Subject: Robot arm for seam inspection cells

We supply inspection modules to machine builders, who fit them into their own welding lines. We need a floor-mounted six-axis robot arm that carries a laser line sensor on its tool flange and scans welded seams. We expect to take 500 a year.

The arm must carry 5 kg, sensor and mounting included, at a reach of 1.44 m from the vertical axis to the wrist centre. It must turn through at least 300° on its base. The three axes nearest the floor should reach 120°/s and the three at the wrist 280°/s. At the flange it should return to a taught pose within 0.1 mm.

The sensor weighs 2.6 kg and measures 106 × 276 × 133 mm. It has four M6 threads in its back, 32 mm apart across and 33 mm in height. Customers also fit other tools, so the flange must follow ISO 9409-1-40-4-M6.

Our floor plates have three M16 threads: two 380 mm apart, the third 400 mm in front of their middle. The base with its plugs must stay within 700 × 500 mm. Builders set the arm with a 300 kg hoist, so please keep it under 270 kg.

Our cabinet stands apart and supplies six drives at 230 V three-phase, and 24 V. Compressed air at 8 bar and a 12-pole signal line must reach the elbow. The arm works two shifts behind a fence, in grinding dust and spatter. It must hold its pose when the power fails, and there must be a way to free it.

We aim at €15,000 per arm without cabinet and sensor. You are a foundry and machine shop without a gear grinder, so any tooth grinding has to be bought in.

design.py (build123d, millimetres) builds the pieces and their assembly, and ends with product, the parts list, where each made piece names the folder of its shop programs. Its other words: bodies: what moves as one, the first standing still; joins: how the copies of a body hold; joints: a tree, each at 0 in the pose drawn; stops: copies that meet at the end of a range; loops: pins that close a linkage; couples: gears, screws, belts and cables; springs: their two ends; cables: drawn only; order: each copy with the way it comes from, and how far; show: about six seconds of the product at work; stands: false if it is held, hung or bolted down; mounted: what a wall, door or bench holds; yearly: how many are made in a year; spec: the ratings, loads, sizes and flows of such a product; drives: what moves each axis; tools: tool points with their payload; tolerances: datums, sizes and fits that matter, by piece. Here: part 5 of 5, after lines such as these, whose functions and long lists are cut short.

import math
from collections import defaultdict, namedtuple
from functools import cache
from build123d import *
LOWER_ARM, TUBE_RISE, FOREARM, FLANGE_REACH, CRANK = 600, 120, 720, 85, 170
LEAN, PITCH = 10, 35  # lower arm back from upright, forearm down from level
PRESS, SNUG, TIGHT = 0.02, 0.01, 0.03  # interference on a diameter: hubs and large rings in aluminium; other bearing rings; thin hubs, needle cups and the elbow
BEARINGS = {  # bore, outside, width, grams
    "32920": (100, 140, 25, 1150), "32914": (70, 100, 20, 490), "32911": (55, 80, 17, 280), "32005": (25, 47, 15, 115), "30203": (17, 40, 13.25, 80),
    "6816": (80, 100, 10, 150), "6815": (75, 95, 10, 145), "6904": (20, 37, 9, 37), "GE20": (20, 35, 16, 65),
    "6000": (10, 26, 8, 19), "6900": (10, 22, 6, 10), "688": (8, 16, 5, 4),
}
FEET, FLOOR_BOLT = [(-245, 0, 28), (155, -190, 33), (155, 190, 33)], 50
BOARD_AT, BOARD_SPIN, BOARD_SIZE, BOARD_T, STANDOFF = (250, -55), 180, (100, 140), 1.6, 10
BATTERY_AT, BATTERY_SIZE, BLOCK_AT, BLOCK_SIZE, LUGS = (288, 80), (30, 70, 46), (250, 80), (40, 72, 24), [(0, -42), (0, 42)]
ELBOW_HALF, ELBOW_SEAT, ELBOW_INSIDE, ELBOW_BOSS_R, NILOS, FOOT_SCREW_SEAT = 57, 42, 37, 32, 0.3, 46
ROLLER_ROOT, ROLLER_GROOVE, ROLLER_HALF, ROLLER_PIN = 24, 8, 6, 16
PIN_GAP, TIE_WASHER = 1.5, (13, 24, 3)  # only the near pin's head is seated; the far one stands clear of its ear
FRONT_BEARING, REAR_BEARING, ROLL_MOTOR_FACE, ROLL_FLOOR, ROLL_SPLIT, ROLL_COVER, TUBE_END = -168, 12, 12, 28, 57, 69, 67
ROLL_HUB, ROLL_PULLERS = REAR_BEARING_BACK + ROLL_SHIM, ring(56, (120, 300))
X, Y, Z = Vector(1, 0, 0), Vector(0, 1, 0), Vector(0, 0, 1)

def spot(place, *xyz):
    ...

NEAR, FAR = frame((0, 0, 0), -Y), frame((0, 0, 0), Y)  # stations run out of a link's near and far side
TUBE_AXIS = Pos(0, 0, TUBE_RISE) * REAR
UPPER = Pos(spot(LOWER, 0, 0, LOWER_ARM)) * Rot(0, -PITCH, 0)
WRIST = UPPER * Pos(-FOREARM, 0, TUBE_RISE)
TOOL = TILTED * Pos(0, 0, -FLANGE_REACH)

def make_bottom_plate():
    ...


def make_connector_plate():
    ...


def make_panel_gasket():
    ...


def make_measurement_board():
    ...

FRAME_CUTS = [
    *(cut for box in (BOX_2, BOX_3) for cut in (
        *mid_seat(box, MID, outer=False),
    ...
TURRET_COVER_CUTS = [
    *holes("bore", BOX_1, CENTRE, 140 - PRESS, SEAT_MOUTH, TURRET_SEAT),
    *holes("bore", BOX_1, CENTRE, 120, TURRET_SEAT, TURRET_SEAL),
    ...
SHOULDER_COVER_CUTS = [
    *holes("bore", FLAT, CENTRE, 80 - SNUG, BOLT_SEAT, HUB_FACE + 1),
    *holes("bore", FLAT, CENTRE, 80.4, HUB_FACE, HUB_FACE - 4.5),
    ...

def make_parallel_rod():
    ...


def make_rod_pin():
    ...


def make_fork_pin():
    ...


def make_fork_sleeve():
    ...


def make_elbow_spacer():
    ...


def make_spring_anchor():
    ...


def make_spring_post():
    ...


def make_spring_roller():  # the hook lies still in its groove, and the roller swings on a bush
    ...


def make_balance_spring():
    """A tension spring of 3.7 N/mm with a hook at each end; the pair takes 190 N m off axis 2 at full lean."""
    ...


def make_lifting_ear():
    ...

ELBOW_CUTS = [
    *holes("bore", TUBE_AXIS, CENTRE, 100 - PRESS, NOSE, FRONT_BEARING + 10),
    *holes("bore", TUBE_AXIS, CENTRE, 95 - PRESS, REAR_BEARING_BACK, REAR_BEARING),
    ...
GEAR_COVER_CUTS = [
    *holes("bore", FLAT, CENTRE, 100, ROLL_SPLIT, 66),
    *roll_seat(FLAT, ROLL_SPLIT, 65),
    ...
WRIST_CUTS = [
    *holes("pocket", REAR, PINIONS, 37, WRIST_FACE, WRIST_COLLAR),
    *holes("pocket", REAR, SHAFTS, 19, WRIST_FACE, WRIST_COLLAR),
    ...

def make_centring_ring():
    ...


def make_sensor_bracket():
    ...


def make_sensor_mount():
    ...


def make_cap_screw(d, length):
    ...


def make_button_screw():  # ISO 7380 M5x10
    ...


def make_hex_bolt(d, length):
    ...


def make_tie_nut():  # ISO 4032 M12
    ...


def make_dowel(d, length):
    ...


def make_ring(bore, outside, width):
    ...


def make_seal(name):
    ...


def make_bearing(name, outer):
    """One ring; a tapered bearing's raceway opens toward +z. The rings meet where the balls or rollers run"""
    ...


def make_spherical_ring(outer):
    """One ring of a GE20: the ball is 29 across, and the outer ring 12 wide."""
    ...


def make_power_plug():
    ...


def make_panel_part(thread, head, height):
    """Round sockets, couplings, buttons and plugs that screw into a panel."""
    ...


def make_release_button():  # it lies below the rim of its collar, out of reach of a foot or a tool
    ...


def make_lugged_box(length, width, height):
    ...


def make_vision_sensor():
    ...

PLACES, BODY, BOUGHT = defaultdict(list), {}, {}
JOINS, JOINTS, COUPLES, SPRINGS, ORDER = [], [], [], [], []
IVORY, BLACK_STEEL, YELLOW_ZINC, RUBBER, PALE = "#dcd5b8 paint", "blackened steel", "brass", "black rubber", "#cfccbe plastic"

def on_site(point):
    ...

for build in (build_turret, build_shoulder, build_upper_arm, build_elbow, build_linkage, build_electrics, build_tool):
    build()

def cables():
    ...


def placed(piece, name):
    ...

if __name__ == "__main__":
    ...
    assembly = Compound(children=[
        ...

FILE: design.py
        *placed(make_bearing("32005", outer=False), "Bearing 32005 inner ring"),  # Bearing 32005 inner ring
        *placed(make_bearing("32005", outer=True), "Bearing 32005 outer ring"),  # Bearing 32005 outer ring
        *placed(make_seal("25x32x4"), "Shaft seal 25x32x4"),  # Shaft seal 25x32x4
        *placed(make_ring(25.05, 46, NILOS), "Nilos ring"),  # Nilos ring
        *placed(make_hex_bolt(12, 200), "Tie bolt"),  # Tie bolt
        *placed(make_elbow_spacer(), "Elbow spacer"),  # Elbow spacer
        *placed(make_tie_nut(), "Tie nut"),  # Tie nut
        *placed(make_ring(*TIE_WASHER), "Tie washer"),  # Tie washer
        *placed(make_parallel_rod(), "Parallel rod"),  # Parallel rod
        *placed(make_rod_pin(), "Rod pin"),  # Rod pin
        *placed(make_fork_pin(), "Fork pin"),  # Fork pin
        *placed(make_fork_sleeve(), "Fork sleeve"),  # Fork sleeve
        *placed(make_spherical_ring(outer=False), "Bearing GE20 inner ring"),  # Bearing GE20 inner ring
        *placed(make_spherical_ring(outer=True), "Bearing GE20 outer ring"),  # Bearing GE20 outer ring
        *placed(make_ring(24.1, 42, 1.5), "Rod washer"),  # Rod washer
        *placed(make_ring(8.4, 23, 4), "Pin washer"),  # Pin washer
        *placed(make_cap_screw(8, 20), "Cap screw M8x20 with thread lock"),  # Cap screw M8x20 with thread lock
        *placed(make_balance_spring(), "Balance spring"),  # Balance spring
        *placed(make_spring_anchor(), "Spring anchor"),  # Spring anchor
        *placed(make_lifting_ear(), "Lifting ear"),  # Lifting ear
        *placed(make_cap_screw(10, 25), "Cap screw M10x25 with thread lock"),  # Cap screw M10x25 with thread lock
        *placed(make_spring_post(), "Spring post"),  # Spring post
        *placed(make_spring_roller(), "Spring roller"),  # Spring roller
        *placed(make_ring(ROLLER_PIN, 18 + TIGHT, 2 * ROLLER_HALF), "Roller bush"),  # Roller bush
        *placed(make_ring(10.5, 25, 4), "Post washer"),  # Post washer
        *placed(make_cap_screw(10, 65), "Cap screw M10x65"),  # Cap screw M10x65
        *placed(make_bottom_plate(), "Bottom plate"),  # Bottom plate
        *placed(make_connector_plate(), "Connector plate"),  # Connector plate
        *placed(make_panel_gasket(), "Panel gasket"),  # Panel gasket
        *placed(make_power_plug(), "Power connector"),  # Power connector
        *placed(make_cap_screw(4, 8), "Cap screw M4x8"),  # Cap screw M4x8
        *placed(make_panel_part(20, 30, 48), "Signal socket"),  # Signal socket
        *placed(make_release_button(), "Brake release button"),  # Brake release button
        *placed(make_cap_screw(6, 16), "Cap screw M6x16"),  # Cap screw M6x16
        *placed(make_ring(5.3, 10, 1), "Earth terminal"),  # Earth terminal
        *placed(make_ring(3, 4.2, STANDOFF), "Standoff"),  # Standoff
        *placed(make_measurement_board(), "Measurement board"),  # Measurement board
        *placed(make_lugged_box(*BATTERY_SIZE), "Backup battery"),  # Backup battery
        *placed(make_lugged_box(*BLOCK_SIZE), "Harness connector block"),  # Harness connector block
        *placed(make_button_screw(), "Button screw"),  # Button screw
        *placed(make_hex_bolt(16, 20), "Blanking screw"),  # Blanking screw
        *placed(make_cap_screw(16, FLOOR_BOLT), "Floor bolt"),  # Floor bolt
        *placed(make_sensor_bracket(), "Sensor bracket"),  # Sensor bracket
        *placed(make_vision_sensor(), "Vision sensor"),  # Vision sensor
        *placed(make_centring_ring(), "Centring ring"),  # Centring ring
        *placed(make_dowel(6, 12), "Dowel 6x12"),  # Dowel 6x12
        *placed(make_sensor_mount(), "Sensor mount"),  # Sensor mount
        *placed(make_panel_part(12, 16, 50), "Sensor plug"),  # Sensor plug
    ])


def made(material, finish, *names, **more):
    return {name: {"folder": name.lower().replace(" ", "_"), "material": material, "finish": finish, **more} for name in names}


def drive(axis, size, number, rated, peak, speed, **more):
    return {"joint": f"axis {axis}", "by": [f"{size} motor stator-{number}", f"{size} motor rotor-{number}"], "rated": rated, "peak": peak, "speed": speed, "brake": True, **more}


def jig_bored(cuts, *bearings, position=0.04, shoulders=()):
    """Dowel holes and the seats of these bearings, held close: they set the gears' centres, and any cover fits any case. shoulders: points on faces that set a preload."""
    seats = [c for c in cuts if c.kind == "deep bore" or c.kind == "bore" and any(0 < BEARINGS[name][1] - c.d < 0.1 for name in bearings)]
    pins = [c for c in cuts if c.kind == "ream" and c.d < 10]
    bores = [{"at": list(c.at - c.out * c.depth / 2), "size": size, "position": position} for size, held in (("H7", pins), ("JS7", seats)) for c in held]
    return {"general": "ISO 2768-mK", "features": bores + [{"at": list(p), "place": 0.1} for p in shoulders]}


def pose(*angles):
    return {f"axis {k}": a for k, a in enumerate(angles, 1)}


product = {
    "name": "Six-axis industrial robot arm with parallel rod, 5 kg, 1.44 m",
    "yearly": 500,
    "pieces": {
        **made("cast iron", IVORY, "Base", "Frame", "Turret cover", "Shoulder cover", "Bearing cap"),
        **made("ductile iron", IVORY, "Crank", "Forearm tube", "Tilt body"),
        **made("aluminium A356", IVORY, "Lower arm", "Parallel rod", "Elbow housing", "Gear cover", "Belt housing", "Wrist housing", "Motor lid"),
        **made("case-hardening steel 16MnCr5", "steel", "Output wheel", "Turret wheel", "Intermediate shaft", "Intermediate wheel", "Motor pinion", "Roll wheel", "Roll shaft", "Roll intermediate wheel", "Roll pinion", "Wrist wheel", "Tilt axle", "Idler sleeve"),
        **made("alloy steel 42CrMo4", "steel", "Drive shaft", "Rod pin", "Shaft pulley", "Draw washer"),
        **made("alloy steel 42CrMo4", BLACK_STEEL, "Tool flange"),
        **made("steel C45", "steel", "Bearing carrier", "Pinion spacer", "Spindle spacer", "Spindle sleeve", "Pulley spacer", "Elbow spacer", "Fork sleeve", "Centring ring", "Motor pulley"),
        **made("steel C45", "zinc steel", "Elbow pin", "Spring anchor", "Spring post", "Spring roller"),
        **made("alloy steel 42CrMo4", IVORY, "Stop pin", "Stop stud", "Fork pin"),
        **made("mild steel S235", IVORY, "Bottom plate", "Connector plate", "Lifting ear"),
        **made("aluminium 6061-T6", IVORY, "Gland plate", "Motor plate", "Wrist side cover"),
        **made("aluminium 6061-T6", "aluminium", "Shaft guide"),
        **made("aluminium 6061-T6", "#7a5a38 paint", "Sensor bracket"),
        **made("aluminium 6061-T6", "#3c3a34 paint", "Sensor mount"),
        **made("spring steel", IVORY, "Balance spring"),
        **made("rubber NBR", RUBBER, "Damper", "Panel gasket"),
        **made("PA6", "grey plastic", "Harness liner"),
        **made("FR4", "green plastic", "Measurement board"),
        **BOUGHT,
    },
    "bodies": {body: [copy for copy in BODY if BODY[copy] == body] for body in dict.fromkeys(BODY.values())},
    "joins": JOINS,
    "joints": JOINTS,
    "loops": [{"between": ["rod", "upper arm"], "at": on_site(spot(UPPER, CRANK, 0, 0)), "axis": list(Y)}, {"between": ["axis 6 idler", "axis 6 crown"], "at": on_site(spot(WRIST * NEAR, 9, 0, 40)), "axis": list(Y)}],

    "couples": COUPLES,
    "stops": [
        *({"joint": "axis 1", "at": side * 172, "between": ["Stop buffer-1", "Stop pin-1"]} for side in (1, -1)),
        {"joint": "axis 2", "at": LEAN + 71.5, "between": ["Damper-1", "Frame-1"]},
        {"joint": "axis 2", "at": LEAN - 71.5, "between": ["Lower arm-1", "Stud buffer-2"]},
        {"joint": "axis 3", "at": -66.5 - PITCH, "between": ["Crank-1", "Stud buffer-1"]},
        {"joint": "axis 3", "at": 71 - PITCH, "between": ["Parallel rod-1", "Stud buffer-3"]},
    ],
    "springs": SPRINGS,
    # Rated: the motor's torque times the ratio, less losses; on axis 6, what the mitre teeth bear. Peak: the cabinet's current limit, set to what the teeth bear.
    "drives": [
        *(drive(k, "Main", k, 485, 800, 120) for k in (1, 2, 3)),
        drive(4, "Wrist", 1, 45, 90, 280), drive(5, "Wrist", 2, 25, 40, 280), drive(6, "Wrist", 3, 10, 16, 280, **{"with": "axis 5"}),
    ],
    "tools": [{"on": "Tool flange-1", "at": on_site(TOOL.position), "payload_kg": 5}],
    # Rails, all from the cabinet, whose two stop contactors cut the drives and the brake supply:
    #   motor phases, 3 x 230 V from six drives through the power connector, 8 A peak on axes 1 to 3 and 2.5 A on axes 4 to 6;
    #   brakes, 24 V 2.6 A through the power connector and the closed contacts of the six release buttons, one for each brake;
    #   release, 24 V 3 A, not cut by the contactors, on two pins of its own in the power connector; a battery unit beside the cabinet keeps it live in a power failure;
    #     each button changes its own axis's brake over to it while it is held; the arm is slung or propped before axis 2 or 3 is freed;
    #     seven thin cores from the brake terminals of the block tell the measurement board when any brake is open, and it then counts at full speed on its battery too;
    #   logic, 24 V 0.3 A through the first signal socket to the measurement board, which makes 5 V; the 10.8 V battery keeps only the turn count alive, at 0.2 mA;
    #   user, 24 V 2 A from the second signal socket to the socket on the connection box; sensor, 24 V 0.5 A from the small socket by the outside lead;
    #   earth, from the power connector to its own screw in the base and to each motor's case. The cabinet holds the fuses.
    # Each motor has one torsion-rated hybrid cable with a keyed plug: phases and earth (1 mm2, on the wrist 0.5), brake, thermistor and three screened resolver pairs.
    # The block takes the 48 power, brake and thermistor cores; the resolver pairs go straight to the board's six inputs.
    # The air hose runs in one length from the coupling on the base to that on the connection box.
    "cables": cables(),
    "order": ORDER,
    "show": [
        {"move": pose(-45, 45, -15, 0, 15, -45), "seconds": 1.2},
        {"move": pose(45, 45, -15, 0, 15, 45), "seconds": 1.8, "steady": True},
        {"move": pose(20, 10, -72, 60, -20, 120), "seconds": 1.2},
        {"move": pose(-20, 20, -50, -60, -30, -60), "seconds": 1.2},
        {"move": pose(0, 0, 0, 0, 0, 0), "seconds": 1.2},
    ],
    "stands": False,  # bolted down behind the cell's fence; crank and rod run open
    "mounted": ["Base-1", *(f"Floor bolt-{k}" for k in (1, 2, 3))],  # on the site's floor plate
    "tolerances": {
        "Frame": jig_bored(FRAME_CUTS, "32914", "32911", "30203", position=0.065),
        "Shoulder cover": jig_bored(SHOULDER_COVER_CUTS, "32911", "30203"),
        "Turret cover": jig_bored(TURRET_COVER_CUTS, "32920", "30203"),
        "Elbow housing": jig_bored(ELBOW_CUTS, "6816", "6815", "6000", shoulders=[spot(TUBE_AXIS, 0, 48, FRONT_BEARING + 10), spot(TUBE_AXIS, 0, 46, REAR_BEARING)]),
        "Forearm tube": jig_bored([], shoulders=[(0, 41.5, FRONT_BEARING), (0, 36.5, ROLL_HUB)]),
        "Gear cover": jig_bored(GEAR_COVER_CUTS, "6000"),
        "Wrist housing": jig_bored(WRIST_CUTS, "6900", "688", position=0.03),
    },
    "spec": {"grams": 229000, "mates": [["Tool flange-1", "PCD 40"]]},
}
